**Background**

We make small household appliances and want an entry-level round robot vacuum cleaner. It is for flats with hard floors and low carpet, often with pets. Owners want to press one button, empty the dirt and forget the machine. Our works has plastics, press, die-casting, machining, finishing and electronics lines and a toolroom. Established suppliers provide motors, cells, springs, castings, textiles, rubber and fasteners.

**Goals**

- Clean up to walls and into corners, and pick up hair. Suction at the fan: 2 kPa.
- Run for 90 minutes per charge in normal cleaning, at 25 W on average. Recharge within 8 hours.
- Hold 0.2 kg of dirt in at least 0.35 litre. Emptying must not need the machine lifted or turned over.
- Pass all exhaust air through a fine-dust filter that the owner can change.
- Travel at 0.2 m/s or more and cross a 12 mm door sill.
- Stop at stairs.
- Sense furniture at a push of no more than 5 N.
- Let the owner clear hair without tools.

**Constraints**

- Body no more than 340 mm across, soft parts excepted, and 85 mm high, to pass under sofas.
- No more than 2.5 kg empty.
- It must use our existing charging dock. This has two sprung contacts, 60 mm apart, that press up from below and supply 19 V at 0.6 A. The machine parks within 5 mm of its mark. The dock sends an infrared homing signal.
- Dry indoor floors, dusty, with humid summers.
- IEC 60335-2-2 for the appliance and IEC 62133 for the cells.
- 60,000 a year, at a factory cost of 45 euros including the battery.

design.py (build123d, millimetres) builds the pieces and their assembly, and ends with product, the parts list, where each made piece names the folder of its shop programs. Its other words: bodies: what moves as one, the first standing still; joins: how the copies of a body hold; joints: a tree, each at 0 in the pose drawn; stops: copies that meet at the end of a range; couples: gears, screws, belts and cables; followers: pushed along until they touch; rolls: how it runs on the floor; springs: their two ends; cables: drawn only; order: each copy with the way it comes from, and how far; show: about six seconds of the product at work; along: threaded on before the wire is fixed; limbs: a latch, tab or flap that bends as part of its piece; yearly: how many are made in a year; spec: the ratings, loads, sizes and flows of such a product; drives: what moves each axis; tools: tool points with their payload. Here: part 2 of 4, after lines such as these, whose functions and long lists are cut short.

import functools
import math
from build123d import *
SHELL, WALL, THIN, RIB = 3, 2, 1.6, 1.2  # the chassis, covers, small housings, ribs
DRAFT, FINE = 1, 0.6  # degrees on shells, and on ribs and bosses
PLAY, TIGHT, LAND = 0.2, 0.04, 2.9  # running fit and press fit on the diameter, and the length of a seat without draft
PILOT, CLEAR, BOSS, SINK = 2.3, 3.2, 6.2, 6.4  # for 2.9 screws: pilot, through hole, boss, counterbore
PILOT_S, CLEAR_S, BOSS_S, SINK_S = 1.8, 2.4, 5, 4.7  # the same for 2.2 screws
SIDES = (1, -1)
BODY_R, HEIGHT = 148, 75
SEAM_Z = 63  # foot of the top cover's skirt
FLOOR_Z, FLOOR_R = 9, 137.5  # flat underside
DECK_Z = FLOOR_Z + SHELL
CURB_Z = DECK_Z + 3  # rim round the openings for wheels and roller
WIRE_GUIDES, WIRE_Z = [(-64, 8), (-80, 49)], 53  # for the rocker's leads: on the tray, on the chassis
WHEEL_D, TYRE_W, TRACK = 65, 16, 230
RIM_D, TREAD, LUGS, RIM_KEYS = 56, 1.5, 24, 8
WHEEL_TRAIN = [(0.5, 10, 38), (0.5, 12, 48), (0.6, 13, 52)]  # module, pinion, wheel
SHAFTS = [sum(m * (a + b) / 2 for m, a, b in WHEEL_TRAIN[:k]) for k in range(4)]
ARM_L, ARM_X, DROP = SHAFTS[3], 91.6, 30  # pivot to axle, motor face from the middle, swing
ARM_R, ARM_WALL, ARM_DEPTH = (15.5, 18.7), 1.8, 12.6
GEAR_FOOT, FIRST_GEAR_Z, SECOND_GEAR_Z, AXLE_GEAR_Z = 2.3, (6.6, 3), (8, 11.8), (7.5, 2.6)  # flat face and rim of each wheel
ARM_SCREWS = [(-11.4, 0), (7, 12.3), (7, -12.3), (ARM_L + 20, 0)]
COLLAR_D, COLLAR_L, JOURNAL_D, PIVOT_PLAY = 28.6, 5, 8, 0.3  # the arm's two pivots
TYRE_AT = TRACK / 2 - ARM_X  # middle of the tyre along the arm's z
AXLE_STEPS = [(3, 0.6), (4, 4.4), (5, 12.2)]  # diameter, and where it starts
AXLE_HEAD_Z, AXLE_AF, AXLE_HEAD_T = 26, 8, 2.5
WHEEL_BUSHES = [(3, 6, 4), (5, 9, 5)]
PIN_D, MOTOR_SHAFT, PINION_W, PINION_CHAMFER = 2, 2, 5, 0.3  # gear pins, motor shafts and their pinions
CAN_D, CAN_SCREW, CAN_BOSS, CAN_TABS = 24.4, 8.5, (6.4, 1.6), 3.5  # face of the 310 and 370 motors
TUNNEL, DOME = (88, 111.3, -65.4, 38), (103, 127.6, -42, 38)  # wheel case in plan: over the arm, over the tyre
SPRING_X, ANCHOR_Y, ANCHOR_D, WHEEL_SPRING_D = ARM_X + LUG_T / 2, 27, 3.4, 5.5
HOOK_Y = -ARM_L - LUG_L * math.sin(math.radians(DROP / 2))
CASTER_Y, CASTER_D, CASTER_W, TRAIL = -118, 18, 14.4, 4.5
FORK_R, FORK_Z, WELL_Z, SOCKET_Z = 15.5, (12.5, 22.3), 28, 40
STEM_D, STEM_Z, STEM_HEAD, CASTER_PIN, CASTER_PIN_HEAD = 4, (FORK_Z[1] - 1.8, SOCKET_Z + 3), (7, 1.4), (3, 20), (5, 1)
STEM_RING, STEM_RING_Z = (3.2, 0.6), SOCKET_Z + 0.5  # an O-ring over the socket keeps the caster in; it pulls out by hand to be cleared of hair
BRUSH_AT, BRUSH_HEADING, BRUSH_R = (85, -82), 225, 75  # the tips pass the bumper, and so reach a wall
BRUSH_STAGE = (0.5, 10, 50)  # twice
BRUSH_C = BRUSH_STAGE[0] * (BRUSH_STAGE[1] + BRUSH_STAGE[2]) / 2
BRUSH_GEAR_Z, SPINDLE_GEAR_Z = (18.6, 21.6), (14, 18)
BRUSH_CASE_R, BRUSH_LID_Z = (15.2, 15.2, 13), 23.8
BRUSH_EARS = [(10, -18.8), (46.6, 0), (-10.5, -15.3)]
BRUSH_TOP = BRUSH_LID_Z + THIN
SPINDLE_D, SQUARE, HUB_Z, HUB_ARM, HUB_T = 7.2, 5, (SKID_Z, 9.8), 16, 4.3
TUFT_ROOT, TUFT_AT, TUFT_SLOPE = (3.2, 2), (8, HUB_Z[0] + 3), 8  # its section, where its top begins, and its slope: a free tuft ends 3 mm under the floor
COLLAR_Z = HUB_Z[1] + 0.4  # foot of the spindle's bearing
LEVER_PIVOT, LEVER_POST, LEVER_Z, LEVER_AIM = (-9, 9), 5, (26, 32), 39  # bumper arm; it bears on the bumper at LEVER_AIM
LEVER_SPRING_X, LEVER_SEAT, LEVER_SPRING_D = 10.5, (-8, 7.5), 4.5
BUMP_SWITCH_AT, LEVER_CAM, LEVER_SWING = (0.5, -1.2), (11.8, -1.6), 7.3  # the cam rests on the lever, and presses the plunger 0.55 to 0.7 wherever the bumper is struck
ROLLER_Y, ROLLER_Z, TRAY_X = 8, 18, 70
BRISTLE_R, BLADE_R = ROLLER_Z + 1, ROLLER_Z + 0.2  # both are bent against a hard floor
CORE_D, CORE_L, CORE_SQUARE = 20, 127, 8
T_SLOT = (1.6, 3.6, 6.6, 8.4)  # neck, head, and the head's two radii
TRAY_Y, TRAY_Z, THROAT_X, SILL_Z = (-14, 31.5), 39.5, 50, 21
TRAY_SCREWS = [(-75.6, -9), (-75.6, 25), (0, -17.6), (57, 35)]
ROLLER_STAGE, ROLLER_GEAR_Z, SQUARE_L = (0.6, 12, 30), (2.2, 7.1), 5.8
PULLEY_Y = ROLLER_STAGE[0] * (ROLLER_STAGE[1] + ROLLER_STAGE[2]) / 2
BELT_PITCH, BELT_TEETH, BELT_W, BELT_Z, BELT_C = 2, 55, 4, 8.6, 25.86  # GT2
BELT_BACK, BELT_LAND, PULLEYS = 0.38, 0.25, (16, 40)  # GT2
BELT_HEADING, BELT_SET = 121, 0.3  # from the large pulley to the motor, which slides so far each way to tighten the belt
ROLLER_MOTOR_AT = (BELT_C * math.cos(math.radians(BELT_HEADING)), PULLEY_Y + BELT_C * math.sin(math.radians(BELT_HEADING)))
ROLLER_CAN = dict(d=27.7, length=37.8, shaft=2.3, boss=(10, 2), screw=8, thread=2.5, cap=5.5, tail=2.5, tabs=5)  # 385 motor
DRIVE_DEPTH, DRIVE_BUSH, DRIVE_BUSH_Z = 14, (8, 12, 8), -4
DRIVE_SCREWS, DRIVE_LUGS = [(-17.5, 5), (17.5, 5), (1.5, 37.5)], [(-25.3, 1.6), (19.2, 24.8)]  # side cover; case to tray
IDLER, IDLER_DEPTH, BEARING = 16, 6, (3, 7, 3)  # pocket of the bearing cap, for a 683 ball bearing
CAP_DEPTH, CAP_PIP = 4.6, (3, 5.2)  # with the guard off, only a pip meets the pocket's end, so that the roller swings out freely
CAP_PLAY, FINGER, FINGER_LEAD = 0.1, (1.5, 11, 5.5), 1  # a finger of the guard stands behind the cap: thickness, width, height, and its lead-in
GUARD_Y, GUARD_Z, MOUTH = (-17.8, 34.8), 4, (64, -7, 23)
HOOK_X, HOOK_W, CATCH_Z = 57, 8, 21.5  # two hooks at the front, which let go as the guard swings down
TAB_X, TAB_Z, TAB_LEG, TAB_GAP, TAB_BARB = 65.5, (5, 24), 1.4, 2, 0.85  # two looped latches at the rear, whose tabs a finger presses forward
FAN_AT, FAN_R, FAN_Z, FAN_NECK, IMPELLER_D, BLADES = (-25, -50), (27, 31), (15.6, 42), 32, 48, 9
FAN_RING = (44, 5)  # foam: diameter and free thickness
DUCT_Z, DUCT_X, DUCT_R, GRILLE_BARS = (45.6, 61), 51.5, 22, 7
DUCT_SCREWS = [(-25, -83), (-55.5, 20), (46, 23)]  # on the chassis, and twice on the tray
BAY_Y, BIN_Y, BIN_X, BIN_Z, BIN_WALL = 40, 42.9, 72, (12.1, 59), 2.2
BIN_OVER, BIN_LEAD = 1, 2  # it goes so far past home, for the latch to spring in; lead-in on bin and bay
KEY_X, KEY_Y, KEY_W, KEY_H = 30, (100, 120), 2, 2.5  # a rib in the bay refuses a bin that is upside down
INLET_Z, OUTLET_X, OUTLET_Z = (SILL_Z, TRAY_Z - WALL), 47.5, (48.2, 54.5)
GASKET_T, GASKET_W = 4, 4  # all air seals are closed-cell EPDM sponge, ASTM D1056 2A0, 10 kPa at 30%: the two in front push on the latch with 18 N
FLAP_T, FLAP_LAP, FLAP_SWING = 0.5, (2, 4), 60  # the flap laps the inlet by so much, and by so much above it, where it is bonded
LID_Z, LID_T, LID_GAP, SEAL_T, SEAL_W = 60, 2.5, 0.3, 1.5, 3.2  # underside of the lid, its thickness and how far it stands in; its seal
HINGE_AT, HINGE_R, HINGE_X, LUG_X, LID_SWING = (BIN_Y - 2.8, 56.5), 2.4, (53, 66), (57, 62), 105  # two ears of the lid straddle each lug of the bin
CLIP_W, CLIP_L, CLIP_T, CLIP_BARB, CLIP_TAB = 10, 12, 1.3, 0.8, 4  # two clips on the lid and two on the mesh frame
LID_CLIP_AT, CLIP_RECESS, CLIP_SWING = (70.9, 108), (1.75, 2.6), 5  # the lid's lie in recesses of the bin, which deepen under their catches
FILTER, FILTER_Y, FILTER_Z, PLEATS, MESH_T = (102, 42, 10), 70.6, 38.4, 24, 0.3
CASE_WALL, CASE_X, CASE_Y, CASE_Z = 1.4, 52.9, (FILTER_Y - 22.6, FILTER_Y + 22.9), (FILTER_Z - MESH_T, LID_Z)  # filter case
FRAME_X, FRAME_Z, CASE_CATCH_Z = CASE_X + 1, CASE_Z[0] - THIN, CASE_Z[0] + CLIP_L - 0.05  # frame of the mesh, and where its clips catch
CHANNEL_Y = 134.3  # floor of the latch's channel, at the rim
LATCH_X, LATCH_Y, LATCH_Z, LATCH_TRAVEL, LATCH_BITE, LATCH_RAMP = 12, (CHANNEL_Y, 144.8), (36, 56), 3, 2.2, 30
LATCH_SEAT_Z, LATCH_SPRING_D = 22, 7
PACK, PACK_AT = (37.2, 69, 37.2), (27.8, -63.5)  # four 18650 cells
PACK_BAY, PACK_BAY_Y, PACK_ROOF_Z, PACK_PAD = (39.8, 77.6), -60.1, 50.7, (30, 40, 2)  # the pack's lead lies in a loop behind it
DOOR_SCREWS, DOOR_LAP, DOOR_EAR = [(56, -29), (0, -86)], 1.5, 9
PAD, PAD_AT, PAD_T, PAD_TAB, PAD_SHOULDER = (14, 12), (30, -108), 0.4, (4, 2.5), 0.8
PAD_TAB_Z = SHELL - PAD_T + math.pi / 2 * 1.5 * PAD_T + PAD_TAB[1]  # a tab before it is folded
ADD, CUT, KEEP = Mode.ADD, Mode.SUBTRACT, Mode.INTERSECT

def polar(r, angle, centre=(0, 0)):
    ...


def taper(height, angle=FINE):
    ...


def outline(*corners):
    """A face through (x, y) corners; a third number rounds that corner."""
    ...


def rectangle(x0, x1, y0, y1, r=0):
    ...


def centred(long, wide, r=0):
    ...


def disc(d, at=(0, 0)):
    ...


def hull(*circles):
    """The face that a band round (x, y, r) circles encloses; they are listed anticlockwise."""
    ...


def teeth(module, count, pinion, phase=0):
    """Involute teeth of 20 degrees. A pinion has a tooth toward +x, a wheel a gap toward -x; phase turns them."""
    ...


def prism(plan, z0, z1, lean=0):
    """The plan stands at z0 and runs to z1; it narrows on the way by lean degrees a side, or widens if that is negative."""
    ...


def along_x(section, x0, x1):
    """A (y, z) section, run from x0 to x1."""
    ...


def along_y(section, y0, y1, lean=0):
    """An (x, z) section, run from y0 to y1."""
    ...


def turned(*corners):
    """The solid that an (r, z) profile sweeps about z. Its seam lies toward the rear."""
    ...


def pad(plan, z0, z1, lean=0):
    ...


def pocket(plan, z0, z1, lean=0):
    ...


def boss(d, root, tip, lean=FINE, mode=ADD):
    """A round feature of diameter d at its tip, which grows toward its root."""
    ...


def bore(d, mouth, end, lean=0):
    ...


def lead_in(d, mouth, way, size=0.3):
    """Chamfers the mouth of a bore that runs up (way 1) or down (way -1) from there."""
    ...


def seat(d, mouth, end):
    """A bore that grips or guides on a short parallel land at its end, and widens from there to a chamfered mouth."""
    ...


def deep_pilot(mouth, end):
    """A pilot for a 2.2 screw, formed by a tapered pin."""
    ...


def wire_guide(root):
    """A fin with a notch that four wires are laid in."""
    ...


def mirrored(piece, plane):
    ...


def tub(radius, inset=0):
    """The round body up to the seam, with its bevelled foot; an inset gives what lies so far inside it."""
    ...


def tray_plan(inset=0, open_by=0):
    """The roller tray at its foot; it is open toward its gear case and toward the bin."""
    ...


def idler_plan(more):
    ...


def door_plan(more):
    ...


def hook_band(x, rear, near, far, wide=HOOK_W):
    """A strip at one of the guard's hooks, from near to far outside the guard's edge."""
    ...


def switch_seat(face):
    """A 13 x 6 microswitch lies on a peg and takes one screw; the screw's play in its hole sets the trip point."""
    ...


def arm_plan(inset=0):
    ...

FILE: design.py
def make_gear_arm_cover():
    face, (shaft, bush_d, bush_l) = ARM_DEPTH + ARM_WALL, WHEEL_BUSHES[1]
    shoulder, floor = TUNNEL[1] - WALL - 0.6 - ARM_X, ARM_DEPTH - PLAY + bush_l
    with BuildPart() as cover:
        pad((arm_plan(taper(ARM_DEPTH)) + disc(BOSS_S, ARM_SCREWS[3])).faces()[0], ARM_DEPTH, face)
        lip = arm_plan(ARM_WALL + 0.1) - arm_plan(ARM_WALL + 1.1) - [disc(BOSS_S + 1.5, at) for at in ARM_SCREWS]
        pad(lip, ARM_DEPTH, ARM_DEPTH - 0.6)  # locates in the arm
        boss(JOURNAL_D + 3, face, shoulder, 0)
        boss(JOURNAL_D - 0.1, shoulder, shoulder + 3.2)
        bore(JOURNAL_D - 3.6, ARM_DEPTH, shoulder + 1.4, FINE)
        with Locations(ARM_SCREWS):
            bore(CLEAR_S, ARM_DEPTH, face)
        with Locations([(x, 0) for x in SHAFTS[1:3]]):
            boss(3.8, face, face + 0.5, 0)
            bore(PIN_D + TIGHT, ARM_DEPTH, face - PLAY)
            lead_in(PIN_D + TIGHT, ARM_DEPTH, 1)
        with Locations((ARM_L, 0)):
            boss(bush_d + 3.6, face, floor + 1)
            seat(bush_d - TIGHT, ARM_DEPTH, floor)
            bore(shaft + 1, floor, floor + 1)
    return cover.part


def make_motor_pinion():
    with BuildPart() as pinion:
        pad(teeth(*WHEEL_TRAIN[0][:2], True), 0, PINION_W)
        bore(MOTOR_SHAFT, 0, PINION_W)
        lead_in(MOTOR_SHAFT, PINION_W, -1, PINION_CHAMFER)
    return pinion.part


def gear_wheel(stage, web, rim, hub_d):
    """A stage's large wheel from its flat face at web to the edge of its rim, cored out between hub and rim."""
    module, _, count = stage
    pad(teeth(module, count, False), web, rim)
    pocket(disc(module * (count - 3.1) - 2.4) - disc(hub_d), rim, web + math.copysign(THIN, rim - web))


def double_gear(stage, web, rim, following, pinion_end, hub):
    """The wheel of one stage with the pinion of the following one on its flat face; it turns on a pin."""
    with BuildPart() as gear:
        gear_wheel(stage, web, rim, 4.6)
        pad(teeth(*following[:2], True), web, pinion_end)
        boss(4.6, rim, hub, 0)
        bore(PIN_D + PLAY / 2, pinion_end, hub)
    return gear.part


def make_first_gear():
    return double_gear(WHEEL_TRAIN[0], *FIRST_GEAR_Z, WHEEL_TRAIN[1], ARM_DEPTH - PLAY, GEAR_FOOT)


def make_second_gear():
    return double_gear(WHEEL_TRAIN[1], *SECOND_GEAR_Z, WHEEL_TRAIN[2], GEAR_FOOT, ARM_DEPTH - PLAY)


def make_axle_gear():
    (_, _), (d, start), (_, end) = AXLE_STEPS
    with BuildPart() as gear:
        gear_wheel(WHEEL_TRAIN[2], *AXLE_GEAR_Z, 8.4)
        bore(10, AXLE_GEAR_Z[1], start)  # room for the bush
        pad(disc(8.4), AXLE_GEAR_Z[0], end, FINE)
        bore(d - 2 * TIGHT, start, end)
        lead_in(d - 2 * TIGHT, end, -1)
    return gear.part


def axle_shank():
    """(r, z) corners from the tip to under the head."""
    (d0, z0), (d1, z1), (d2, z2) = AXLE_STEPS
    r0, r2 = (d0 - TIGHT) / 2, (d2 - TIGHT) / 2
    return [(0, z0), (r0 - 0.3, z0), (r0, z0 + 0.3), (r0, z1), (d1 / 2, z1 + 0.9), (d1 / 2, z2), (r2, z2 + 0.9), (r2, AXLE_HEAD_Z)]


def hexagon(across):
    return outline(*(polar(across / math.sqrt(3), 60 * k) for k in range(6)))


def make_axle():
    with BuildPart() as axle:  # knurled under its gear
        add(turned(*axle_shank(), (0, AXLE_HEAD_Z)))
        pad(hexagon(AXLE_AF), AXLE_HEAD_Z, AXLE_HEAD_Z + AXLE_HEAD_T)
    return axle.part


def rim_keys(more, mode):
    with PolarLocations(0, RIM_KEYS):
        add(prism(rectangle(RIM_D / 2 - 1, RIM_D / 2 + 0.9 + more, -2.5 - more, 2.5 + more), -1 - more, 1 + more), mode=mode)


def make_wheel_hub():
    """About the middle of the tyre."""
    r, half, head = RIM_D / 2, TYRE_W / 2, AXLE_HEAD_Z - TYRE_AT
    inner, slope, d = ARM_DEPTH + WHEEL_BUSHES[1][2] + 1.1 - TYRE_AT, taper(half, 0.75), AXLE_STEPS[2][0] - 3 * TIGHT
    with BuildPart() as hub:
        add(turned((0, -1), (r - WALL, -1), (r - WALL + slope, -half), (r - slope - 0.5, -half), (r - slope, 0.5 - half), (r, 0), (r - slope, half - 0.5), (r - slope - 0.5, half),
                   (r - WALL + slope, half), (r - WALL, 1), (0, 1)))
        boss(9.6, -1, inner)
        boss(12.6, 1, head + AXLE_HEAD_T + 0.2, DRAFT)
        with PolarLocations(0, 6):
            pad(rectangle(5, r - 1, -RIB / 2, RIB / 2), 1, 4, DRAFT)
        rim_keys(0, ADD)
        pocket(hexagon(AXLE_AF + 0.05), head, half, -FINE)
        seat(d, head, inner)
    return hub.part


def make_tyre():
    r, half, rim = WHEEL_D / 2, TYRE_W / 2, RIM_D / 2 - TIGHT
    with BuildPart() as tyre:
        add(turned((rim, -half), (r - 0.3, -half, 0.8), (r, 0), (r - 0.3, half, 0.8), (rim, half), (rim - 0.1, 0)))
        for way in SIDES:  # two staggered rows of lugs
            with PolarLocations(0, LUGS, start_angle=way * 90 / LUGS):
                pocket(rectangle(r - TREAD - 0.2, r + 1, -1.5, 1.5), way * half, way * 0.8, 2)
        rim_keys(0.05, CUT)
    return tyre.part


def coil(d, wire, length):
    with BuildPart() as spring:
        with BuildSketch():
            Circle(d / 2)
            Circle(d / 2 - wire, mode=CUT)
        extrude(amount=length)
    return spring.part


WHEEL_SPRING_Y = (HOOK_Y + 4.1, ANCHOR_Y - ANCHOR_D / 2 - 0.1)
SPRINGS = {  # outside diameter, wire, fitted length
    "wheel": (WHEEL_SPRING_D, 0.6, WHEEL_SPRING_Y[1] - WHEEL_SPRING_Y[0]),
    "bumper": (LEVER_SPRING_D, 0.4, LEVER_SEAT[1] - LEVER_SEAT[0]),
    "latch": (LATCH_SPRING_D, 0.55, LATCH_Z[0] - LATCH_SEAT_Z),
}


def make_wheel_spring():
    return coil(*SPRINGS["wheel"])


def make_bumper_spring():
    return coil(*SPRINGS["bumper"])


def make_latch_spring():
    return coil(*SPRINGS["latch"])


# ---------------------------------------------------------------- caster

def caster_pin_hole(x0, x1):
    return along_x(disc(CASTER_PIN[0] - 2 * TIGHT, (TRAIL, CASTER_D / 2)), x0, x1)


def make_caster_fork():
    (rim, top), inner = FORK_Z, CASTER_W / 2 + 0.3
    cheek = hull((TRAIL, CASTER_D / 2, 3.6), (TRAIL - 2, top + 4, 8.5))
    with BuildPart() as fork:
        add(turned((0, top), (FORK_R - 0.17, top, 2), (FORK_R, rim), (FORK_R - THIN, rim), (FORK_R - THIN - 0.15, STEM_Z[0], 0.6), (0, STEM_Z[0])))
        for s in SIDES:
            add(along_x(cheek, s * inner, s * (inner + 2.4)) & prism(rectangle(s * inner, s * (inner + 2.4), -20, 20), top - 1, 0, FINE) & prism(disc(2 * FORK_R - 2), 0, top))
        boss(8.4, top, WELL_Z - 0.8)
        bore(STEM_D - 2 * TIGHT, STEM_Z[0], WELL_Z)
        lead_in(STEM_D - 2 * TIGHT, STEM_Z[0], 1)
        add(caster_pin_hole(-FORK_R, FORK_R), mode=CUT)
    return fork.part


def make_caster_wheel():
    r, half, inner = CASTER_D / 2, CASTER_W / 2, (CASTER_PIN[0] + PLAY) / 2
    with BuildPart() as wheel:
        with BuildSketch(Plane.XZ) as section:
            with BuildLine():
                ThreePointArc((r - 1.3, 0.4 - half), (r, 0), (r - 1.3, half - 0.4))
                Polyline((r - 1.3, half - 0.4), (r - 2.7, half - 0.4), (r - 2.9, 1), (3.4, 1), (3.3, half), (inner + 0.06, half), (inner - 0.05, 0),
                         (inner + 0.06, -half), (3.3, -half), (3.4, -1), (r - 2.9, -1), (r - 2.7, 0.4 - half), (r - 1.3, 0.4 - half))
            make_face()
        revolve(section.sketch, Axis.Z)
    return wheel.part


def headed_pin(d, tip, neck, head_d, head_t):
    r, top = d / 2, neck + head_t
    return [(0, tip), (r - 0.3, tip), (r, tip + 0.5), (r, neck), (head_d / 2, neck), (head_d / 2, top - 0.4), (head_d / 2 - 0.4, top), (0, top)]


STEM_PROFILE = headed_pin(STEM_D, 0, STEM_Z[1] - STEM_Z[0], *STEM_HEAD)
STEM_GROOVE = [STEM_Z[1] - STEM_RING_Z + way * (STEM_RING[1] + PLAY) / 2 for way in (-1, 1)]
CASTER_PIN_PROFILE = headed_pin(CASTER_PIN[0], 0, CASTER_PIN[1], *CASTER_PIN_HEAD)


def make_caster_stem():
    """From its tip, which points up; it is knurled in the fork."""
    with BuildPart() as stem:
        add(turned(*STEM_PROFILE))
        pocket(disc(2 * STEM_D) - disc(STEM_RING[0]), *STEM_GROOVE)
    return stem.part


def make_caster_pin():
    with BuildPart() as pin:  # knurled under its head
        add(turned(*CASTER_PIN_PROFILE))
    return pin.part


# ---------------------------------------------------------------- side brushes

def brush_plan(inset=0):
    return (disc(2 * (BRUSH_CASE_R[0] - inset)) + [disc(2 * (r - inset), (k * BRUSH_C, 0)) for k, r in enumerate(BRUSH_CASE_R) if k]).faces()[0]


def brush_flange():
    ears = [hull((x, y, 3.4), (min(max(round(x / BRUSH_C), 0), 2) * BRUSH_C, 0, 6)) for x, y in BRUSH_EARS]
    return (brush_plan() + ears).faces()[0]


@functools.cache
def make_brush_case_left():
    floor = DECK_Z + 1.5
    with BuildPart() as case:
        pad(brush_flange(), BRUSH_LID_Z, BRUSH_LID_Z - THIN, DRAFT)
        pad(brush_plan(0.1), BRUSH_LID_Z - THIN, DECK_Z, DRAFT)
        pocket(brush_plan(THIN), BRUSH_LID_Z, floor, DRAFT)
        add(turned((0, COLLAR_Z), (SPINDLE_D / 2 + 1.9, COLLAR_Z), (SPINDLE_D / 2 + 2.2, COLLAR_Z + 0.4), (SPINDLE_D / 2 + 2.2, floor + 0.4), (0, floor + 0.4)))
        seat(SPINDLE_D + PLAY, floor + 0.4, COLLAR_Z)
        with Locations((BRUSH_C, 0)):
            boss(4.4, floor, floor + 0.3, 0)
            bore(PIN_D - TIGHT, DECK_Z, floor + 0.3)
        with Locations(BRUSH_EARS):
            bore(CLEAR, BRUSH_LID_Z - THIN, BRUSH_LID_Z)
    return case.part


def make_brush_case_right():
    return mirrored(make_brush_case_left(), Plane.XZ)


@functools.cache
def make_brush_lid_left():
    x, y, spring_z = LEVER_SPRING_X, LEVER_SEAT[0], sum(LEVER_Z) / 2
    with BuildPart() as lid:
        pad(brush_flange(), BRUSH_LID_Z, BRUSH_TOP)
        pad((brush_plan(THIN + 0.1) - brush_plan(THIN + 1.3)) & rectangle(-20, BRUSH_C + 3, -20, 20), BRUSH_LID_Z, BRUSH_LID_Z - 1)  # locates in the case
        with Locations(BRUSH_EARS):
            bore(CLEAR, BRUSH_LID_Z, BRUSH_TOP)
        boss(6.4, BRUSH_LID_Z, BRUSH_LID_Z - 1.8, 0)
        bore(3.4 + PLAY, BRUSH_LID_Z - 1.8, BRUSH_TOP - 1)
        lead_in(3.4 + PLAY, BRUSH_LID_Z - 1.8, 1)
        with Locations((BRUSH_C, 0)):
            boss(4.6, BRUSH_LID_Z, BRUSH_LID_Z - 1.6, 0)
            bore(PIN_D + TIGHT, BRUSH_LID_Z - 1.6, BRUSH_TOP - 1)
            lead_in(PIN_D + TIGHT, BRUSH_LID_Z - 1.6, 1)
        with Locations((2 * BRUSH_C, 0)):
            bore(CAN_BOSS[0] + 0.1, BRUSH_LID_Z, BRUSH_TOP)
            with Locations((0, CAN_SCREW), (0, -CAN_SCREW)):
                bore(2.2, BRUSH_LID_Z, BRUSH_TOP)
        with Locations(LEVER_PIVOT):  # pivot of the bumper arm
            boss(LEVER_POST + 2.4, BRUSH_TOP - 1, LEVER_Z[0] - 0.05, 0)
            boss(LEVER_POST - 0.08, LEVER_Z[0] - 0.05, LEVER_Z[1] + 0.15, 0.75)
            deep_pilot(LEVER_Z[1] + 0.15, BRUSH_TOP - 0.5)
        pad(rectangle(x - 3.9, x + 3.9, y - 1.6, y + 5), BRUSH_TOP, spring_z + 2.5, FINE)  # seat of its spring
        pocket(rectangle(x - LEVER_SPRING_D / 2 - 0.1, x + LEVER_SPRING_D / 2 + 0.1, y, y + 6), spring_z - LEVER_SPRING_D / 2 - 0.1, spring_z + 2.5, -FINE)
        with Locations(BUMP_SWITCH_AT):
            switch_seat(BRUSH_TOP)
    return lid.part


def make_brush_lid_right():
    return mirrored(make_brush_lid_left(), Plane.XZ)


def make_brush_gear():
    """Its wheel faces the motor at +x, its pinion the spindle at -x."""
    with BuildPart() as gear:
        add(double_gear(BRUSH_STAGE, *BRUSH_GEAR_Z, BRUSH_STAGE, SPINDLE_GEAR_Z[0] - 0.1, BRUSH_GEAR_Z[1] + 0.4).rotate(Axis.Z, 180))
    return gear.part


def square(side):
    return centred(side, side)


def make_brush_spindle():
    with BuildPart() as spindle:
        gear_wheel(BRUSH_STAGE, *SPINDLE_GEAR_Z, SPINDLE_D - 1)
        boss(SPINDLE_D, SPINDLE_GEAR_Z[0], HUB_Z[1], 0)
        boss(3.4, SPINDLE_GEAR_Z[1], BRUSH_TOP - 1.2, 0)
        pad(square(SQUARE), HUB_Z[1], HUB_Z[0] + 3, FINE)
        bore(PILOT_S, HUB_Z[0] + 3, 16)
    return spindle.part


def tuft_top(r):
    return TUFT_AT[1] - taper(r - TUFT_AT[0], TUFT_SLOPE)


def tuft_channels():
    start, end = TUFT_AT[0], HUB_ARM + 1
    sections = [outline((s * start, HUB_Z[0]), (s * end, HUB_Z[0]), (s * end, tuft_top(end)), (s * start, tuft_top(start))) for s in SIDES]
    return [along_y(section, -TUFT_ROOT[0] / 2, TUFT_ROOT[0] / 2) for section in sections]


def make_brush_hub():
    foot, top = HUB_Z
    with BuildPart() as hub:
        add(turned((0, foot), (10, foot), (9.9, foot + 2.6, 1), (6, foot + HUB_T), (5.2, foot + HUB_T), (5.1, top), (0, top)))
        pad(rectangle(-HUB_ARM, HUB_ARM, -3, 3, 1), foot, foot + HUB_T, 3)
        add(turned((0, foot), (6.6, foot), (6.5, foot + 1.8), (0, foot + 1.8)), mode=CUT)
        pocket(square(SQUARE + 0.1), top, foot + 3, FINE)
        bore(CLEAR_S, foot, top)
        add(tuft_channels(), mode=CUT)
    return hub.part


def make_bristle_tuft():
    (wide, high), inner, outer = TUFT_ROOT, TUFT_AT[0], HUB_ARM + 1.5
    root = outline((inner, tuft_top(inner) - high), (outer, tuft_top(outer) - high), (outer, tuft_top(outer)), (inner, tuft_top(inner)))
    with BuildPart() as tuft:
        add(along_y(root, -wide / 2, wide / 2))
        for k in range(-4, 5):  # the strands fan out, and the floor bends them up
            start, end = Vector(outer - 0.7, k * 0.3, tuft_top(outer) - high / 2 + 0.4 * (-1) ** k), Vector(*polar(BRUSH_R, k), 0)
            add(Solid.make_cylinder(0.27, (end - start).length, Plane(start, z_dir=end - start)))
    return tuft.part


# ---------------------------------------------------------------- roller unit

def tray_body(inset=0, open_by=0):
    body = prism(tray_plan(inset, open_by), CURB_Z, TRAY_Z - inset, DRAFT)
    return body.fillet(21 - inset, body.edges().group_by(Axis.Z)[-1].filter_by(Axis.X).sort_by(Axis.Y)[:1])


def tray_pilots():
    return [along_x(disc(PILOT_S, (ROLLER_Y + y, ROLLER_Z + z)), TRAY_X - 6, TRAY_X + 1) for y, z in DRIVE_LUGS]


def make_roller_tray():
    idler_top = ROLLER_Z + IDLER / 2 + 0.1
    with BuildPart() as tray:
        add(tray_body())
        pad(idler_plan(WALL + 0.3), CURB_Z, idler_top + WALL, DRAFT)
        pad(rectangle(-THROAT_X - 4.8, THROAT_X + 4.8, BAY_Y - WALL, BAY_Y), CURB_Z, TRAY_Z + 2.5, FINE)  # face for the bin's gasket
        for (y, z), root in zip(DRIVE_LUGS, (CURB_Z, TRAY_Z - 1)):
            pad(rectangle(TRAY_X - 7.5, TRAY_X + 1, ROLLER_Y + y - 2.6, ROLLER_Y + y + (4.5 if y < 0 else 2.6)), root, ROLLER_Z + z + 2.6, FINE)
        for x, y in TRAY_SCREWS:
            pad(hull((x, y, 3.1), (max(x, -TRAY_X), min(max(y, TRAY_Y[0] + WALL), TRAY_Y[1] - WALL), 3.1)), CURB_Z, CURB_Z + WALL)
        with Locations(DUCT_SCREWS[1:]):
            boss(BOSS_S, TRAY_Z - 1, DUCT_Z[0])
            bore(PILOT_S, DUCT_Z[0], TRAY_Z - 0.5)
        with Locations(WIRE_GUIDES[0]):
            wire_guide(TRAY_Z - 1)
        add([tray_body(WALL, 3), prism(idler_plan(0.3), CURB_Z, idler_top, DRAFT)], mode=CUT)
        with Locations(TRAY_SCREWS):
            bore(CLEAR_S, CURB_Z, CURB_Z + WALL)
        pocket(rectangle(TRAY_X, TRAY_X + 5, -30, 50), CURB_Z, HEIGHT)  # the gear case seats here
        add(tray_pilots(), mode=CUT)
    return tray.part


def drive_plan(inset=0):
    return hull((0, 0, 12.2 - inset), (0, PULLEY_Y, 16.4 - inset), (*ROLLER_MOTOR_AT, 13 - inset))


def roller_motor_screws():
    return [polar(s * ROLLER_CAN["screw"], BELT_HEADING + 90, ROLLER_MOTOR_AT) for s in SIDES]


def belt_slot(d, at):
    return hull(*((*polar(s * BELT_SET, BELT_HEADING, at), d / 2) for s in SIDES))


def make_roller_gear_case():
    (shaft, bush_d, _), foot = DRIVE_BUSH, CURB_Z - ROLLER_Z
    end_wall = outline((-28.3, foot), (TRAY_Y[1] - ROLLER_Y, foot), (TRAY_Y[1] - ROLLER_Y, 28, 3), (2, 41), (-22, 28), (-28.3, 5, 3))  # closes the tray
    with BuildPart() as case:
        pad(end_wall, 0, WALL)
        pad(drive_plan(), 0, DRIVE_DEPTH, FINE)
        for x, y in DRIVE_SCREWS:
            pad(hull((x, y, BOSS_S / 2), (-5, 0.6 * y + 5, BOSS_S / 2)), DRIVE_DEPTH, WALL, -FINE)
        pocket(drive_plan(THIN + 0.1), DRIVE_DEPTH, WALL, FINE)
        with Locations(DRIVE_SCREWS):
            deep_pilot(DRIVE_DEPTH, WALL + 1)
        boss(bush_d + 3.4, 0, DRIVE_BUSH_Z - 0.6)
        bore(bush_d + 2 * PLAY, WALL, DRIVE_BUSH_Z, DRAFT)
        with PolarLocations(0, 6):  # crush ribs grip the bush
            pad(rectangle(bush_d / 2 - TIGHT, bush_d / 2 + 1, -0.5, 0.5), DRIVE_BUSH_Z, WALL)
        lead_in(bush_d, WALL, -1, 0.4)
        bore(shaft + 1, DRIVE_BUSH_Z, DRIVE_BUSH_Z - 0.6)
        with Locations((0, PULLEY_Y)):  # the pin is shut in between this blind seat and the cover's
            boss(6, 0, -THIN, 0)
            bore(3 - TIGHT / 2, -0.5, WALL)
        pocket(belt_slot(ROLLER_CAN["boss"][0] + 0.1, ROLLER_MOTOR_AT), 0, WALL)
        for at in roller_motor_screws():
            pocket(belt_slot(2.8, at), 0, WALL)
        with Locations(DRIVE_LUGS):
            bore(CLEAR_S, 0, WALL)
    return case.part


def make_roller_side_cover():
    face = DRIVE_DEPTH + THIN
    with BuildPart() as cover:
        pad((drive_plan(taper(DRIVE_DEPTH)) + [disc(BOSS_S + 0.6, at) for at in DRIVE_SCREWS]).faces()[0], DRIVE_DEPTH, face)
        pad(drive_plan(THIN + 0.2) - drive_plan(THIN + 1.2), DRIVE_DEPTH, DRIVE_DEPTH - 0.8)  # locates in the case
        with Locations((0, -3)):  # keeps the drive gear in its bush
            boss(3, DRIVE_DEPTH, ROLLER_GEAR_Z[1] + PLAY)
        with Locations((0, PULLEY_Y)):
            boss(6, DRIVE_DEPTH, BELT_Z + BELT_W + 0.4, 0)
            boss(6, face, face + RIB, 0)
            bore(3 + TIGHT, BELT_Z + BELT_W, face)
            lead_in(3 + TIGHT, BELT_Z + BELT_W + 0.4, 1)
        with Locations(DRIVE_SCREWS):
            bore(CLEAR_S, DRIVE_DEPTH, face)
    return cover.part


def make_roller_gear():
    (shaft, bush_d, bush_l), module, count = DRIVE_BUSH, ROLLER_STAGE[0], ROLLER_STAGE[2]
    shoulder, (web, rim), journal = DRIVE_BUSH_Z - 0.8, ROLLER_GEAR_Z, shaft - 0.15
    with BuildPart() as gear:
        pad(teeth(module, count, False, -90), web, rim)
        bore(bush_d + 0.8, web, DRIVE_BUSH_Z + bush_l + 0.1)  # room for the bush
        boss(journal, rim, -web, 0)
        pad(disc(journal), -web, shoulder, DRAFT)
        pad(square(SQUARE), shoulder, shoulder - 2.6)
        pad(square(SQUARE), shoulder - 2.6, shoulder - SQUARE_L, 10)  # the roller swings in over this taper
        bore(3.4, rim, shoulder + 1.5, FINE)
        bore(1.8, shoulder + 1.5, shoulder - 3.5, FINE)
    return gear.part


BELT_R = [count * BELT_PITCH / 2 / math.pi for count in PULLEYS]
BELT_SPLAY = math.asin((BELT_R[1] - BELT_R[0]) / BELT_C)
BELT_RUN = BELT_C * math.cos(BELT_SPLAY)
BELT_WRAP = [BELT_R[0] * (math.pi - 2 * BELT_SPLAY), BELT_R[1] * (math.pi + 2 * BELT_SPLAY)]


def on_belt(s, out):
    """The point s along the belt from behind the large pulley, so far outside its pitch line. The small pulley lies along +x."""
    if s < 0:
        x, y = on_belt(-s, out)
        return x, -y
    if s <= BELT_WRAP[1] / 2:
        return polar(BELT_R[1] + out, 180 - math.degrees(s / BELT_R[1]))
    run, leaves = s - BELT_WRAP[1] / 2, 90 - math.degrees(BELT_SPLAY)
    if run <= BELT_RUN:
        return polar(run, leaves - 90, polar(BELT_R[1] + out, leaves))
    return polar(BELT_R[0] + out, leaves - math.degrees((run - BELT_RUN) / BELT_R[0]), (BELT_C, 0))


def make_belt():
    middles = [(k - BELT_TEETH // 2) * BELT_PITCH for k in range(BELT_TEETH)]
    tooth = [(-0.68, 0), (-0.48, 0.47), (-0.22, 0.7), (0.22, 0.7), (0.48, 0.47), (0.68, 0)]
    with BuildPart() as belt:
        pad(hull((0, 0, BELT_R[1] + BELT_BACK), (BELT_C, 0, BELT_R[0] + BELT_BACK)), 0, BELT_W)
        pocket(outline(*(on_belt(s + u, -BELT_LAND - depth) for s in middles for u, depth in tooth)), 0, BELT_W)
    return belt.part

def pulley_teeth(k, first_groove):
    """GT2 grooves of the small (0) or the large (1) pulley."""
    r, step, edges = BELT_R[k] - BELT_LAND - 0.02, 360 / PULLEYS[k], []
    half = math.degrees(0.72 / BELT_R[k])
    for middle in (first_groove + n * step for n in range(PULLEYS[k])):
        edges.append(Edge.make_three_point_arc(polar(r, middle - half), polar(r - 0.74, middle), polar(r, middle + half)))
        edges.append(Edge.make_three_point_arc(polar(r, middle + half), polar(r, middle + step / 2), polar(r, middle + step - half)))
    return Face(Wire(edges))


def make_large_pulley():
    flange, end = BELT_Z - 1, BELT_Z + BELT_W + 0.2
    with BuildPart() as pulley:
        pad(teeth(*ROLLER_STAGE[:2], True, -90), ROLLER_GEAR_Z[0], flange)
        boss(2 * BELT_R[1] + 1.6, flange, BELT_Z - 0.1, 0)
        pad(pulley_teeth(1, BELT_HEADING + 180), BELT_Z - 0.1, end)
        pocket(disc(2 * BELT_R[1] - 4.6) - disc(6.6), end, flange + 2.2)
        seat(3 + PLAY / 2, end, ROLLER_GEAR_Z[0] + 3)
        bore(3 + PLAY / 2, ROLLER_GEAR_Z[0], ROLLER_GEAR_Z[0] + 3, DRAFT)
    return pulley.part


def make_motor_pulley():
    flange = BELT_Z + BELT_W + 0.1
    with BuildPart() as pulley:
        boss(6.4, BELT_Z - 0.3, 5.3)
        pad(pulley_teeth(0, BELT_HEADING + 180 / PULLEYS[0]), BELT_Z - 0.3, flange)
        boss(2 * BELT_R[0] + 1.8, flange, flange + 0.9, 0)
        bore(ROLLER_CAN["shaft"] - TIGHT, 5.3, flange + 0.9)  # on the shaft's knurl
        lead_in(ROLLER_CAN["shaft"] - TIGHT, 5.3, 1)
    return pulley.part


def t_section(gap, tip):
    """Corners of a strip's T-foot, or of its slot, pointing along +x."""
    neck, head, low, high = T_SLOT
    half = [(low + gap, head / 2 - gap), (high - gap, head / 2 - gap), (high - gap, neck / 2 - gap), (tip, neck / 2 - gap)]
    return half + [(x, -y) for x, y in half[::-1]]


def make_roller_core():
    with BuildPart() as core:
        with BuildSketch() as section:
            Circle(CORE_D / 2)
            Rectangle(CORE_SQUARE, CORE_SQUARE, mode=CUT)
            with PolarLocations(0, 4):
                add(outline(*t_section(0, CORE_D)), mode=CUT)
        extrude(section.sketch, CORE_L / 2, both=True)
    return core.part


BLADE_SECTION = t_section(0.1, BLADE_R)


def make_roller_blade():
    with BuildPart() as blade:
        pad(outline(*BLADE_SECTION), -CORE_L / 2, CORE_L / 2)
    return blade.part


def make_bristle_strip():
    count, root = 31, CORE_D / 2 + 0.4
    with BuildPart() as strip:
        pad(outline(*t_section(0.1, root)), -CORE_L / 2, CORE_L / 2)
        for k in range(count):  # tufts, splayed to either side in turn
            start = Vector(root - 0.8, 0, (k - (count - 1) / 2) * 4)
            add(Solid.make_cone(0.55, 1.7, BRISTLE_R - root + 0.65, Plane(start, z_dir=(1, 0.12 * (-1) ** k, 0))))
    return strip.part


def make_roller_end():
    """Its face on z = 0 bears on the core; its cup keeps hair from the bearing."""
    with BuildPart() as end:
        add(turned((0, 0), (12, 0), (11.9, 4.3), (10.5, 4.3), (10.4, THIN), (0, THIN)))
        pad(square(CORE_SQUARE + 2 * TIGHT), 0, -3)
        pad(square(CORE_SQUARE + 2 * TIGHT), -3, -10 - RIB, FINE)
        pocket(square(SQUARE + 2 * PLAY), THIN, -4.9, FINE)
        bore(BEARING[0] - TIGHT, -4.9, -10)
        lead_in(BEARING[0] - TIGHT, -4.9, -1)
    return end.part


def make_bearing_cap():
    """z runs inward from the end wall of the tray."""
    _, outer, wide = BEARING
    with BuildPart() as cap:
        pad(rectangle(-IDLER / 2, IDLER / 2, -IDLER / 2, IDLER / 2, 2), 0, -CAP_DEPTH, FINE)
        boss(outer + 4, 0, 4.4)
        pocket(rectangle(THIN - IDLER / 2, IDLER / 2 - THIN, THIN - IDLER / 2, IDLER / 2 - THIN, 1), -CAP_DEPTH, -THIN, FINE)
        boss(CAP_PIP[0], -THIN, -CAP_PIP[1], DRAFT)
        bore(outer - TIGHT, 4.4, 4.4 - wide)
        lead_in(outer - TIGHT, 4.4, -1)
        bore(5.6, 4.4, 0)
    return cap.part


def hook_room(side):
    """What lies under a front hook's barb."""
    return prism(hook_band(side * HOOK_X, False, -0.6, 30, HOOK_W - 0.2), FLOOR_Z, CATCH_Z + 0.3, FINE)


def tab_room(side):
    """What lies in a rear latch's loop and under its barb."""
    loop, barb = (hook_band(side * TAB_X, True, -0.6, far, HOOK_W - 0.2) for far in (TAB_GAP + 0.6, 30))
    return prism(barb, FLOOR_Z, DECK_Z + 0.3, FINE).fuse(prism(loop, FLOOR_Z, TAB_Z[1] - 1, FINE))


def guard_hook(x, rear, section):
    """A section in (distance outside the guard's edge, z), as wide as a hook."""
    way, band = 1 if rear else -1, hook_band(x, rear, -3, 6, HOOK_W - 0.2)
    body = along_x(outline(*((GUARD_Y[rear] + way * out, *rest) for out, *rest in section)), x - HOOK_W, x + HOOK_W)
    return body & prism(band, FLOOR_Z, CATCH_Z + 5, FINE).fuse(prism(band, FLOOR_Z, 0, FINE))


def make_roller_guard():
    (front, back), (half, mouth_front, mouth_back), under = (TRAY_Y[0] + WALL, TRAY_Y[1] - WALL), MOUTH, FLOOR_Z - THIN
    rise = under - GUARD_Z  # its flanks slope at 45 degrees
    boat = outline((front + 3.2 - rise, under), (front + 3.2, GUARD_Z), (back - 3.2, GUARD_Z), (back - 3.2 + rise, under))
    hold = outline((front + 4.7 - rise, FLOOR_Z), (front + 4.7, GUARD_Z + THIN), (back - 4.7, GUARD_Z + THIN), (back - 4.7 + rise, FLOOR_Z))
    end, catch, deck, (tab, top), out = TRAY_X - 0.2, CATCH_Z + 0.05, DECK_Z + 0.05, TAB_Z, TAB_GAP + TAB_LEG
    hook = [(-1.4, FLOOR_Z), (0, FLOOR_Z), (0.14, catch), (1.1, catch), (1.1, catch + 0.5), (-0.1, catch + 3), (-0.9, catch + 3)]
    latch = [(-TAB_LEG, FLOOR_Z), (0, FLOOR_Z), (0.15, top - TAB_LEG, 0.7), (TAB_GAP - 0.2, top - TAB_LEG, 0.7), (TAB_GAP, tab, 0.4), (out - 0.08, tab, 0.4), (out, deck),
             (out + TAB_BARB, deck), (out + TAB_BARB, deck + 0.5), (out - 0.05, deck + 3), (out - 0.15, top, 2), (0.16 - TAB_LEG, top, 2)]
    (thick, wide, high), stop = FINGER, -TRAY_X - CAP_DEPTH - CAP_PLAY
    ramp = outline((stop, ROLLER_Z - IDLER / 2 + THIN), (stop, FLOOR_Z + high), (stop - FINGER_LEAD, FLOOR_Z + high))
    with BuildPart() as guard:
        pad(rectangle(-TRAY_X - IDLER_DEPTH - 3, end, *GUARD_Y), under, FLOOR_Z)
        add(along_x(boat, -end, end) & prism(rectangle(-end, end, -30, 50), under, GUARD_Z, DRAFT))
        add(along_x(hold, -end, end) & prism(rectangle(THIN - end, end - THIN, -30, 50), FLOOR_Z, GUARD_Z, DRAFT), mode=CUT)
        pocket(rectangle(-half, half, mouth_front, mouth_back, 2), GUARD_Z, GUARD_Z + THIN)
        pad(rectangle(-TRAY_X - 3.2, -TRAY_X - 1.6, ROLLER_Y - 5.5, ROLLER_Y + 5.5), FLOOR_Z, ROLLER_Z - IDLER / 2 - 0.1)  # holds the bearing cap up
        pad(rectangle(stop - thick, stop, ROLLER_Y - wide / 2, ROLLER_Y + wide / 2), FLOOR_Z, FLOOR_Z + high, FINE)  # keeps the roller on its square
        add(along_y(ramp, ROLLER_Y - wide, ROLLER_Y + wide), mode=CUT)
        for s in SIDES:  # all four barbs are square, and hold until the tabs are pressed
            add([guard_hook(s * HOOK_X, False, hook), guard_hook(s * TAB_X, True, latch)])
    return guard.part


LIP = (2 * MOUTH[0], 9, 1)


def make_guard_lip():
    with BuildPart() as lip:
        with BuildSketch():
            RectangleRounded(*LIP[:2], 0.5)
        extrude(amount=LIP[2])
    return lip.part


# ---------------------------------------------------------------- fan and duct

def volute(inset=0):
    """The scroll widens anticlockwise and ends in a nozzle toward -x."""
    small, large = FAN_R[0] - inset, FAN_R[1] - inset
    scroll = [polar(small + (large - small) * k / 18, 180 + 15 * k) for k in range(-2, 19)]
    tongue = (-FAN_R[0] - 3 * bool(inset), 16 + inset)
    corners = [scroll[-1], (tongue[0], large), tongue, (scroll[0][0] + 1.5, tongue[1]), scroll[0]]
    return Face(Wire([Edge.make_spline([Vector(p) for p in scroll]), *(Edge.make_line(a, b) for a, b in zip(corners, corners[1:]))]))


def make_fan_case():
    foot, top = FAN_Z
    with BuildPart() as case:
        pad(volute(), foot, top)
        boss(FAN_NECK, foot, foot - 3, 0)
        boss(FAN_NECK, top, top + 3, 0)
        pocket(volute(1.3), foot + 9, top - 1.3)  # the motor lies under the scroll
        bore(FAN_NECK - 4, top + 3, top - 2)
        bore(3.04, foot + 9, foot)
    return case.part


def make_impeller():
    foot, top, r = FAN_Z[0] + 10, FAN_Z[1] - 1.8, IMPELLER_D / 2
    shroud = [(r, top - 5), (14, top - 1), (14, top), (r, top - 4)]
    with BuildPart() as impeller:
        with BuildSketch() as blades:
            with BuildLine():
                ThreePointArc(polar(12, 0), polar(18, -45), polar(r - 0.2, -85))
                Line(polar(r - 0.2, -85), polar(r - 0.2, -80))
                ThreePointArc(polar(r - 0.2, -80), polar(18.6, -42), polar(12.8, 1))
                Line(polar(12.8, 1), polar(12, 0))
            make_face()
        with PolarLocations(0, BLADES):
            pad(blades.sketch, foot, top)
        add(turned((0, foot), (r, foot), (r, top - 4.5), (14, top - 0.5), (0, top - 0.5)), mode=KEEP)
        add(turned(*shroud))
        add(turned((0, FAN_Z[0] + 0.5), (1.5, FAN_Z[0] + 0.5), (1.5, foot), (r, foot), (r, foot + 1.2), (7, foot + 1.2), (2.5, foot + 7), (0, foot + 7)))
    return impeller.part


def make_fan_ring():
    with BuildPart() as ring:
        with BuildSketch():
            Circle(FAN_RING[0] / 2)
            Circle(FAN_NECK / 2, mode=CUT)
        extrude(amount=FAN_RING[1])
    return ring.part


def duct_plan(inset=0):
    (x, y), slide = FAN_AT, inset * 0.6
    return outline((inset - DUCT_X, BAY_Y - inset), (inset - DUCT_X, 0, 30), (x - DUCT_R + inset, -20, 30), (x - DUCT_R + inset, y - DUCT_R + inset, DUCT_R - 2 - inset),
                   (x + DUCT_R - inset, y - DUCT_R + inset, DUCT_R - 2 - inset), (x + DUCT_R - inset, 6 + slide, 12 + inset), (DUCT_X - inset, 33 + slide), (DUCT_X - inset, BAY_Y - inset))


def make_duct_floor():
    foot, top = DUCT_Z[0], DUCT_Z[0] + THIN
    anchors = [(FAN_AT[0], FAN_AT[1] - 15), (-45, DUCT_SCREWS[1][1]), (40, 33)]
    with BuildPart() as floor:
        pad(duct_plan(), foot, top)
        for at, anchor in zip(DUCT_SCREWS, anchors):
            pad(hull((*at, 3), (*anchor, 5)), foot, top)
        pad(duct_plan(THIN + 0.1) - duct_plan(THIN + 1.2), top, top + RIB)  # locates the hood
        pad(rectangle(-DUCT_X, DUCT_X, BAY_Y - THIN, BAY_Y), foot, foot - 2)  # face for the bin's gasket
        with Locations(FAN_AT):
            bore(FAN_NECK - 3, foot, top)
        with Locations(DUCT_SCREWS):
            bore(CLEAR_S, foot, top)
    return floor.part


def duct_hood_body():
    return prism(duct_plan(), DUCT_Z[0] + THIN, DUCT_Z[1], DRAFT)


def make_duct_hood():
    foot, top = DUCT_Z[0] + THIN, DUCT_Z[1]
    pitch = 2 * OUTLET_X / (GRILLE_BARS + 1)
    with BuildPart() as hood:
        add(duct_hood_body())
        pocket(duct_plan(THIN), foot, top - THIN, DRAFT)
        with GridLocations(pitch, 0, GRILLE_BARS + 1, 1):  # grille
            pocket(rectangle(0.8 - pitch / 2, pitch / 2 - 0.8, BAY_Y - 4, BAY_Y + 1), foot, OUTLET_Z[1], DRAFT)
    return hood.part


# ---------------------------------------------------------------- bin

BIN_RIM_X = BIN_X + taper(BIN_Z[1] - BIN_Z[0])
LID_CLIPS = [Plane((s * LID_CLIP_AT[0], LID_CLIP_AT[1], LID_Z), x_dir=(s, 0, 0), z_dir=(0, 0, -1)).location for s in SIDES]
FRAME_CLIPS = [Plane((s * FRAME_X, FILTER_Y, CASE_Z[0]), x_dir=(s, 0, 0), z_dir=(0, 0, 1)).location for s in SIDES]
FLAP_PLANE = Plane((0, BIN_Y + BIN_WALL + taper(BIN_Z[1] - INLET_Z[1]), INLET_Z[1]), x_dir=(1, 0, 0), z_dir=(0, 1, taper(1)))  # its y runs down the front wall
FLAP_EDGES = (-THROAT_X - FLAP_LAP[0], THROAT_X + FLAP_LAP[0], -FLAP_LAP[1], INLET_Z[1] - INLET_Z[0] + FLAP_LAP[0])


def clip():
    """It stands on z = 0 with its inner face on x = 0. Its square barb points to -x, and a finger lifts it by the tab beyond."""
    lean, end = taper(CLIP_L), CLIP_L + CLIP_TAB
    section = outline((0, 0), (CLIP_T, 0), (CLIP_T - taper(end), end), (0.1, end), (-lean - CLIP_BARB, CLIP_L + 0.5), (-lean - CLIP_BARB, CLIP_L), (-lean, CLIP_L))
    return along_y(section, -CLIP_W, CLIP_W) & prism(rectangle(-3, 3, -CLIP_W / 2, CLIP_W / 2), 0, end, FINE)


def clip_room(plate):
    """What lies under a clip's barb, and the slot to it through the plate."""
    slot = rectangle(-1.4, 0, -CLIP_W / 2, CLIP_W / 2)
    return prism(slot, 0, CLIP_L, FINE).fuse(prism(slot, 0, -plate))


def bin_sides(half, front):
    """Front and flanks in plan, with the lead-in at both corners."""
    side = [(half - BIN_LEAD, front), (half, front + BIN_LEAD), (half, 160)]
    return outline(*side, *((-x, y) for x, y in side[::-1]))


def bin_channel(more=0):
    return rectangle(-LATCH_X - PLAY / 2 - more, LATCH_X + PLAY / 2 + more, CHANNEL_Y - more, 160)


def clip_recesses(depth, more=0):
    half = CLIP_W / 2 + 3 + more
    return [rectangle(s * (BIN_RIM_X - depth - more), s * 100, LID_CLIP_AT[1] - half, LID_CLIP_AT[1] + half) for s in SIDES]


def bin_plan(inset):
    """The bin's outline at its rim, with the channel for the latch."""
    return ((bin_sides(BIN_RIM_X - inset, BIN_Y + inset) & disc(2 * (BODY_R - WALL - 0.1 - inset))).faces()[0] - bin_channel(inset)).faces()[0]


def key_groove(more=0):
    half = KEY_W / 2 + 0.8 + more
    return prism(rectangle(KEY_X - half, KEY_X + half, BAY_Y, KEY_Y[1] + BIN_OVER + half), BIN_Z[0], BIN_Z[0] + KEY_H + 0.5 + more, DRAFT)


def hinge_hole(side, d, start):
    return along_x(disc(d, HINGE_AT), side * start, side * 100)


def bin_openings():
    return [along_y(rectangle(-x, x, *z, 1), BIN_Y - 1, BIN_Y + 3.5) for x, z in ((THROAT_X, INLET_Z), (OUTLET_X, OUTLET_Z))]


def bin_room():
    foot, top, half = BIN_Z[0] + BIN_WALL, BIN_Z[1], BIN_RIM_X - BIN_WALL
    room = prism(rectangle(-half, half, BIN_Y + BIN_WALL, 160), top, foot, FINE) & tub(BODY_R, WALL + BIN_WALL)
    return room - [key_groove(BIN_WALL), *(prism(plan, top, foot, -FINE) for plan in (bin_channel(BIN_WALL), *clip_recesses(CLIP_RECESS[1], BIN_WALL)))]


def make_bin():
    (foot, top), (y, z), catch = BIN_Z, HINGE_AT, LID_Z - CLIP_L + 0.05
    with BuildPart() as body:
        pad(bin_sides(BIN_X, BIN_Y), foot, top, -FINE)
        add(tub(BODY_R, WALL), mode=KEEP)
        pocket(rectangle(-100, 100, 0, BIN_Y), foot, top)
        for plan in (bin_channel(), *clip_recesses(CLIP_RECESS[0])):
            pocket(plan, top, foot, -FINE)
        for plan in clip_recesses(CLIP_RECESS[1] + taper(top - catch)):
            pocket(plan, catch, foot, -FINE)
        add([bin_room(), key_groove(), *bin_openings()], mode=CUT)
        for s in SIDES:  # lugs of the hinge
            ends = [s * x for x in LUG_X]
            add(along_x(hull((y, z, HINGE_R), (y + 9, z, HINGE_R + 0.1)), s * (LUG_X[0] - 1), s * (LUG_X[1] + 1)) & along_y(rectangle(*ends, z - 5, z + 5), BIN_Y, y - 5, FINE))
            add(hinge_hole(s, PIN_D, LUG_X[0]), mode=CUT)
    return body.part


def make_inlet_flap():
    """It hangs over the inlet and keeps the dirt in; the air lifts it."""
    with BuildPart() as flap:
        with BuildSketch(FLAP_PLANE):
            add(rectangle(*FLAP_EDGES, 1))
        extrude(amount=FLAP_T)
    return flap.part


def make_bin_lid():
    (y, z), heel_r, heel_reach = HINGE_AT, 1, 3.8
    heel = polar(heel_reach, -LID_SWING - math.degrees(math.acos((BIN_Y - y - heel_r) / heel_reach)), HINGE_AT)  # it meets the bin's front when the lid is open
    ear = hull((y, z, HINGE_R), (y + 0.1, z + 9, HINGE_R), (heel[0] - 0.1, z + 9, heel_r), (*heel, heel_r))
    reach = (heel[0] - heel_r - 0.1, BIN_Y + 1)
    with BuildPart() as lid:
        pad(bin_plan(LID_GAP), LID_Z, LID_Z + LID_T)
        for s in SIDES:
            pad(rectangle(s * HINGE_X[0], s * HINGE_X[1], *reach), LID_Z, LID_Z + LID_T)
            for inner, outer in ((HINGE_X[0], LUG_X[0] - LID_GAP), (LUG_X[1] + LID_GAP, HINGE_X[1])):
                add(along_x(ear, s * (inner - 1), s * (outer + 1)) & prism(rectangle(s * inner, s * outer, *reach), LID_Z, z - 5, FINE))
            add(hinge_hole(s, PIN_D + PLAY, HINGE_X[0]), mode=CUT)
        with Locations(LID_CLIPS):
            add(clip())
            add(clip_room(LID_T), mode=CUT)
    return lid.part


def seal_plan():
    """It follows the bin's rim, inside the slots of the clips."""
    outer, inner = (bin_plan(inset) - clip_recesses(CLIP_RECESS[1] + 0.2, inset) for inset in (LID_GAP, LID_GAP + SEAL_W))
    return (outer - inner).faces()[0]


def make_lid_seal():
    with BuildPart() as seal:
        pad(seal_plan(), 0, SEAL_T)
    return seal.part


def fascia_block():
    """Its ends stand just inside the bin's flanks."""
    return along_y(rectangle(0.1 - BIN_X, BIN_X - 0.1, BIN_Z[0] + 0.3, LID_Z + LID_T), 100, BODY_R + 1)


def finger_hole():
    return along_y(rectangle(THIN - LATCH_X, LATCH_X - THIN, LATCH_Z[0] - 1, LATCH_Z[1] - 6, 3), BODY_R + 0.5, LATCH_Y[1])


def make_bin_fascia():
    (low, high), rear = LATCH_Z, BODY_R - 1
    inside = LATCH_Y[0] + 0.3
    with BuildPart() as fascia:
        add(tub(BODY_R))
        add(tub(BODY_R, WALL), mode=CUT)
        add(fascia_block(), mode=KEEP)
        add(along_y(rectangle(-8, 8, LATCH_SEAT_Z - 1.8, LATCH_SEAT_Z), rear - 1, inside, FINE))  # seat of the spring
        for s in SIDES:
            add(along_y(rectangle(s * (LATCH_SPRING_D / 2 + 0.2), s * (LATCH_SPRING_D / 2 + 1.6), LATCH_SEAT_Z - 1, low - LATCH_TRAVEL), rear - 1, inside, FINE))  # lower stop
            add(along_y(rectangle(s * 7, s * (LATCH_X - 0.5), high - 0.05, high + 1.8), rear - 0.5, inside + 3, FINE))  # upper stop
            add(along_y(rectangle(s * (LATCH_X - 1.4), s * (LATCH_X - 0.1), low - LATCH_TRAVEL, high), rear - 1, LATCH_Y[1] + PLAY / 2))  # rail that keeps the latch from cocking
        add(finger_hole(), mode=CUT)
    return fascia.part


def make_bin_latch():
    (front, rear), (low, high), top, ramp_z = LATCH_Y, LATCH_Z, SEAM_Z + LATCH_BITE, SEAM_Z - 0.6
    nose = rear - 0.8 - (top - ramp_z) / math.tan(math.radians(LATCH_RAMP))
    floor = [(front + PLAY / 4 - taper(BIN_Z[1] - z), z) for z in (low - 1, high)]  # it slides on the channel's floor, and follows its draft
    side = outline(*floor, (nose, high), (nose, ramp_z), (rear - 0.8, top), (rear, top), (rear, low - 1))
    with BuildPart() as latch:
        add(along_y(rectangle(-LATCH_X, LATCH_X, low, high, 1), rear, front - 1, FINE))
        add(along_y(rectangle(-6, 6, high - 2, top + 1), rear, front, FINE))
        add(along_x(side, -LATCH_X, LATCH_X), mode=KEEP)
        add(along_y(rectangle(THIN - LATCH_X, LATCH_X - THIN, low + 1.8, high - 1.8, 2), rear, front + THIN, FINE), mode=CUT)  # the finger presses on its floor
        add(along_y(rectangle(-3.6, 3.6, high + 1, ramp_z - 1, 1), rear, nose + 2.2, FINE), mode=CUT)  # cores the hook
    return latch.part


def filter_outlet():
    return along_y(rectangle(-OUTLET_X, OUTLET_X, *OUTLET_Z, 1), CASE_Y[0] - 1, CASE_Y[0] + 3.5)


def filter_room():
    """The seat of the pleated element, and the clean room over it."""
    long, wide, high = FILTER
    ledge = FILTER_Z + high + 0.02
    seat_room = prism(centred(long + 2 * PLAY, wide + 2 * PLAY), CASE_Z[0], ledge, FINE)
    return Pos(0, FILTER_Y) * seat_room.fuse(prism(centred(long - RIB, wide - RIB), ledge, CASE_Z[1] - CASE_WALL, FINE))


def make_filter_case():
    """Shut but for its outlet, so that all air passes the pleated element in its open foot. It hangs under the lid."""
    (front, rear), (foot, top), nub = CASE_Y, CASE_Z, FRAME_X - 0.25
    with BuildPart() as case:
        for end in (foot, top):
            pad(rectangle(-CASE_X, CASE_X, front - 1, rear), CASE_CATCH_Z, end, FINE)
        pocket(rectangle(-FRAME_X, FRAME_X, 0, front), foot, top)
        for s in SIDES:  # a catch for each clip of the mesh frame, between two ribs that guide it
            catch = outline((s * (CASE_X - 0.5), CASE_CATCH_Z), (s * nub, CASE_CATCH_Z), (s * nub, CASE_CATCH_Z - 0.5), (s * (CASE_X - 0.5), CASE_CATCH_Z - 3))
            add(along_y(catch, FILTER_Y - CLIP_W / 2, FILTER_Y + CLIP_W / 2))
            with Locations([(0, FILTER_Y + way * (CLIP_W / 2 + PLAY + RIB / 2)) for way in SIDES]):
                pad(rectangle(s * (CASE_X - 0.5), s * (FRAME_X + CLIP_T), -RIB / 2, RIB / 2), CASE_CATCH_Z, foot, FINE)
        add([filter_room(), filter_outlet()], mode=CUT)
    return case.part


def make_mesh_frame():
    """It clips under the filter case, and holds the pleated element on its ledge."""
    long, wide, _ = FILTER
    with BuildPart() as frame:
        pad(rectangle(-FRAME_X - CLIP_T, FRAME_X + CLIP_T, *CASE_Y, 1), FRAME_Z, CASE_Z[0])
        with Locations((0, FILTER_Y)):
            with GridLocations(long / 2 - 1, wide / 2 - 1, 2, 2):
                pocket(centred(long / 2 - 3, wide / 2 - 3, 1), FRAME_Z, CASE_Z[0])
        with Locations(FRAME_CLIPS):
            add(clip())
            add(clip_room(THIN), mode=CUT)
    return frame.part


def make_filter_mesh():
    with BuildPart() as mesh:
        Box(FILTER[0], FILTER[1], MESH_T, align=(Align.CENTER, Align.CENTER, Align.MIN))
    return mesh.part


def make_pleated_filter():
    long, wide, high = FILTER
    folds = [((k / PLEATS / 2 - 0.5) * (long - 2), 0.4 if k % 2 else high - 1.6) for k in range(2 * PLEATS + 1)]
    with BuildPart() as element:
        pad(rectangle(-long / 2, long / 2, -wide / 2, wide / 2) - rectangle(RIB - long / 2, long / 2 - RIB, RIB - wide / 2, wide / 2 - RIB), 0, high)
        add(along_y(outline(*folds, *((x, z + 1.3) for x, z in folds[::-1])), 1 - wide / 2, wide / 2 - 1))
    return element.part


def gasket(half, z):
    with BuildPart() as frame:
        with BuildSketch():
            RectangleRounded(2 * (half + GASKET_W), z[1] - z[0] + 2 * GASKET_W, 2)
            RectangleRounded(2 * half, z[1] - z[0], 1, mode=CUT)
        extrude(amount=GASKET_T)
    return frame.part


def make_inlet_gasket():
    return gasket(THROAT_X, INLET_Z)


def make_outlet_gasket():
    return gasket(OUTLET_X, OUTLET_Z)


# ---------------------------------------------------------------- supply, sensors and boards

def make_battery_door():
    with BuildPart() as door:
        pad(door_plan(0), FLOOR_Z, DECK_Z)
        with Locations(DOOR_SCREWS):
            bore(CLEAR, FLOOR_Z, DECK_Z)
            lead_in(CLEAR, FLOOR_Z, 1, 1.4)
    return door.part


def make_battery_pad():
    with BuildPart() as foam:
        with BuildSketch():
            RectangleRounded(*PACK_PAD[:2], 3)
        extrude(amount=PACK_PAD[2])
    return foam.part


def make_battery():
    wide, long, high = PACK
    with BuildPart() as pack:
        add(along_y(rectangle(-wide / 2, wide / 2, 0, high, wide / 4), -long / 2, long / 2))
    return pack.part


def charge_pad(folded):
    """Its plate lies under z = 0. Two tabs rise through the floor, and are folded over it."""
    half, t, (wide, lap) = PAD[0] / 2, PAD_T, PAD_TAB
    if folded:
        inner, outer = [(half, SHELL, t), (half - t - lap, SHELL)], [(half - t - lap, SHELL + t), (half + t, SHELL + t, 2 * t)]
    else:
        inner, outer = [(half, PAD_TAB_Z)], [(half + t, PAD_TAB_Z)]
    tab = outline((half - 2, 0), (half, 0, t), *inner, *outer, (half + t, -t, 2 * t), (half - 2, -t))
    with BuildPart() as contact:
        pad(rectangle(PAD_SHOULDER - half, half - PAD_SHOULDER, -PAD[1] / 2, PAD[1] / 2, 1), -t, 0)
        add(along_y(tab, -wide / 2, wide / 2))
        mirror(about=Plane.YZ)
    return contact.part


def make_charge_pad():
    return charge_pad(True)
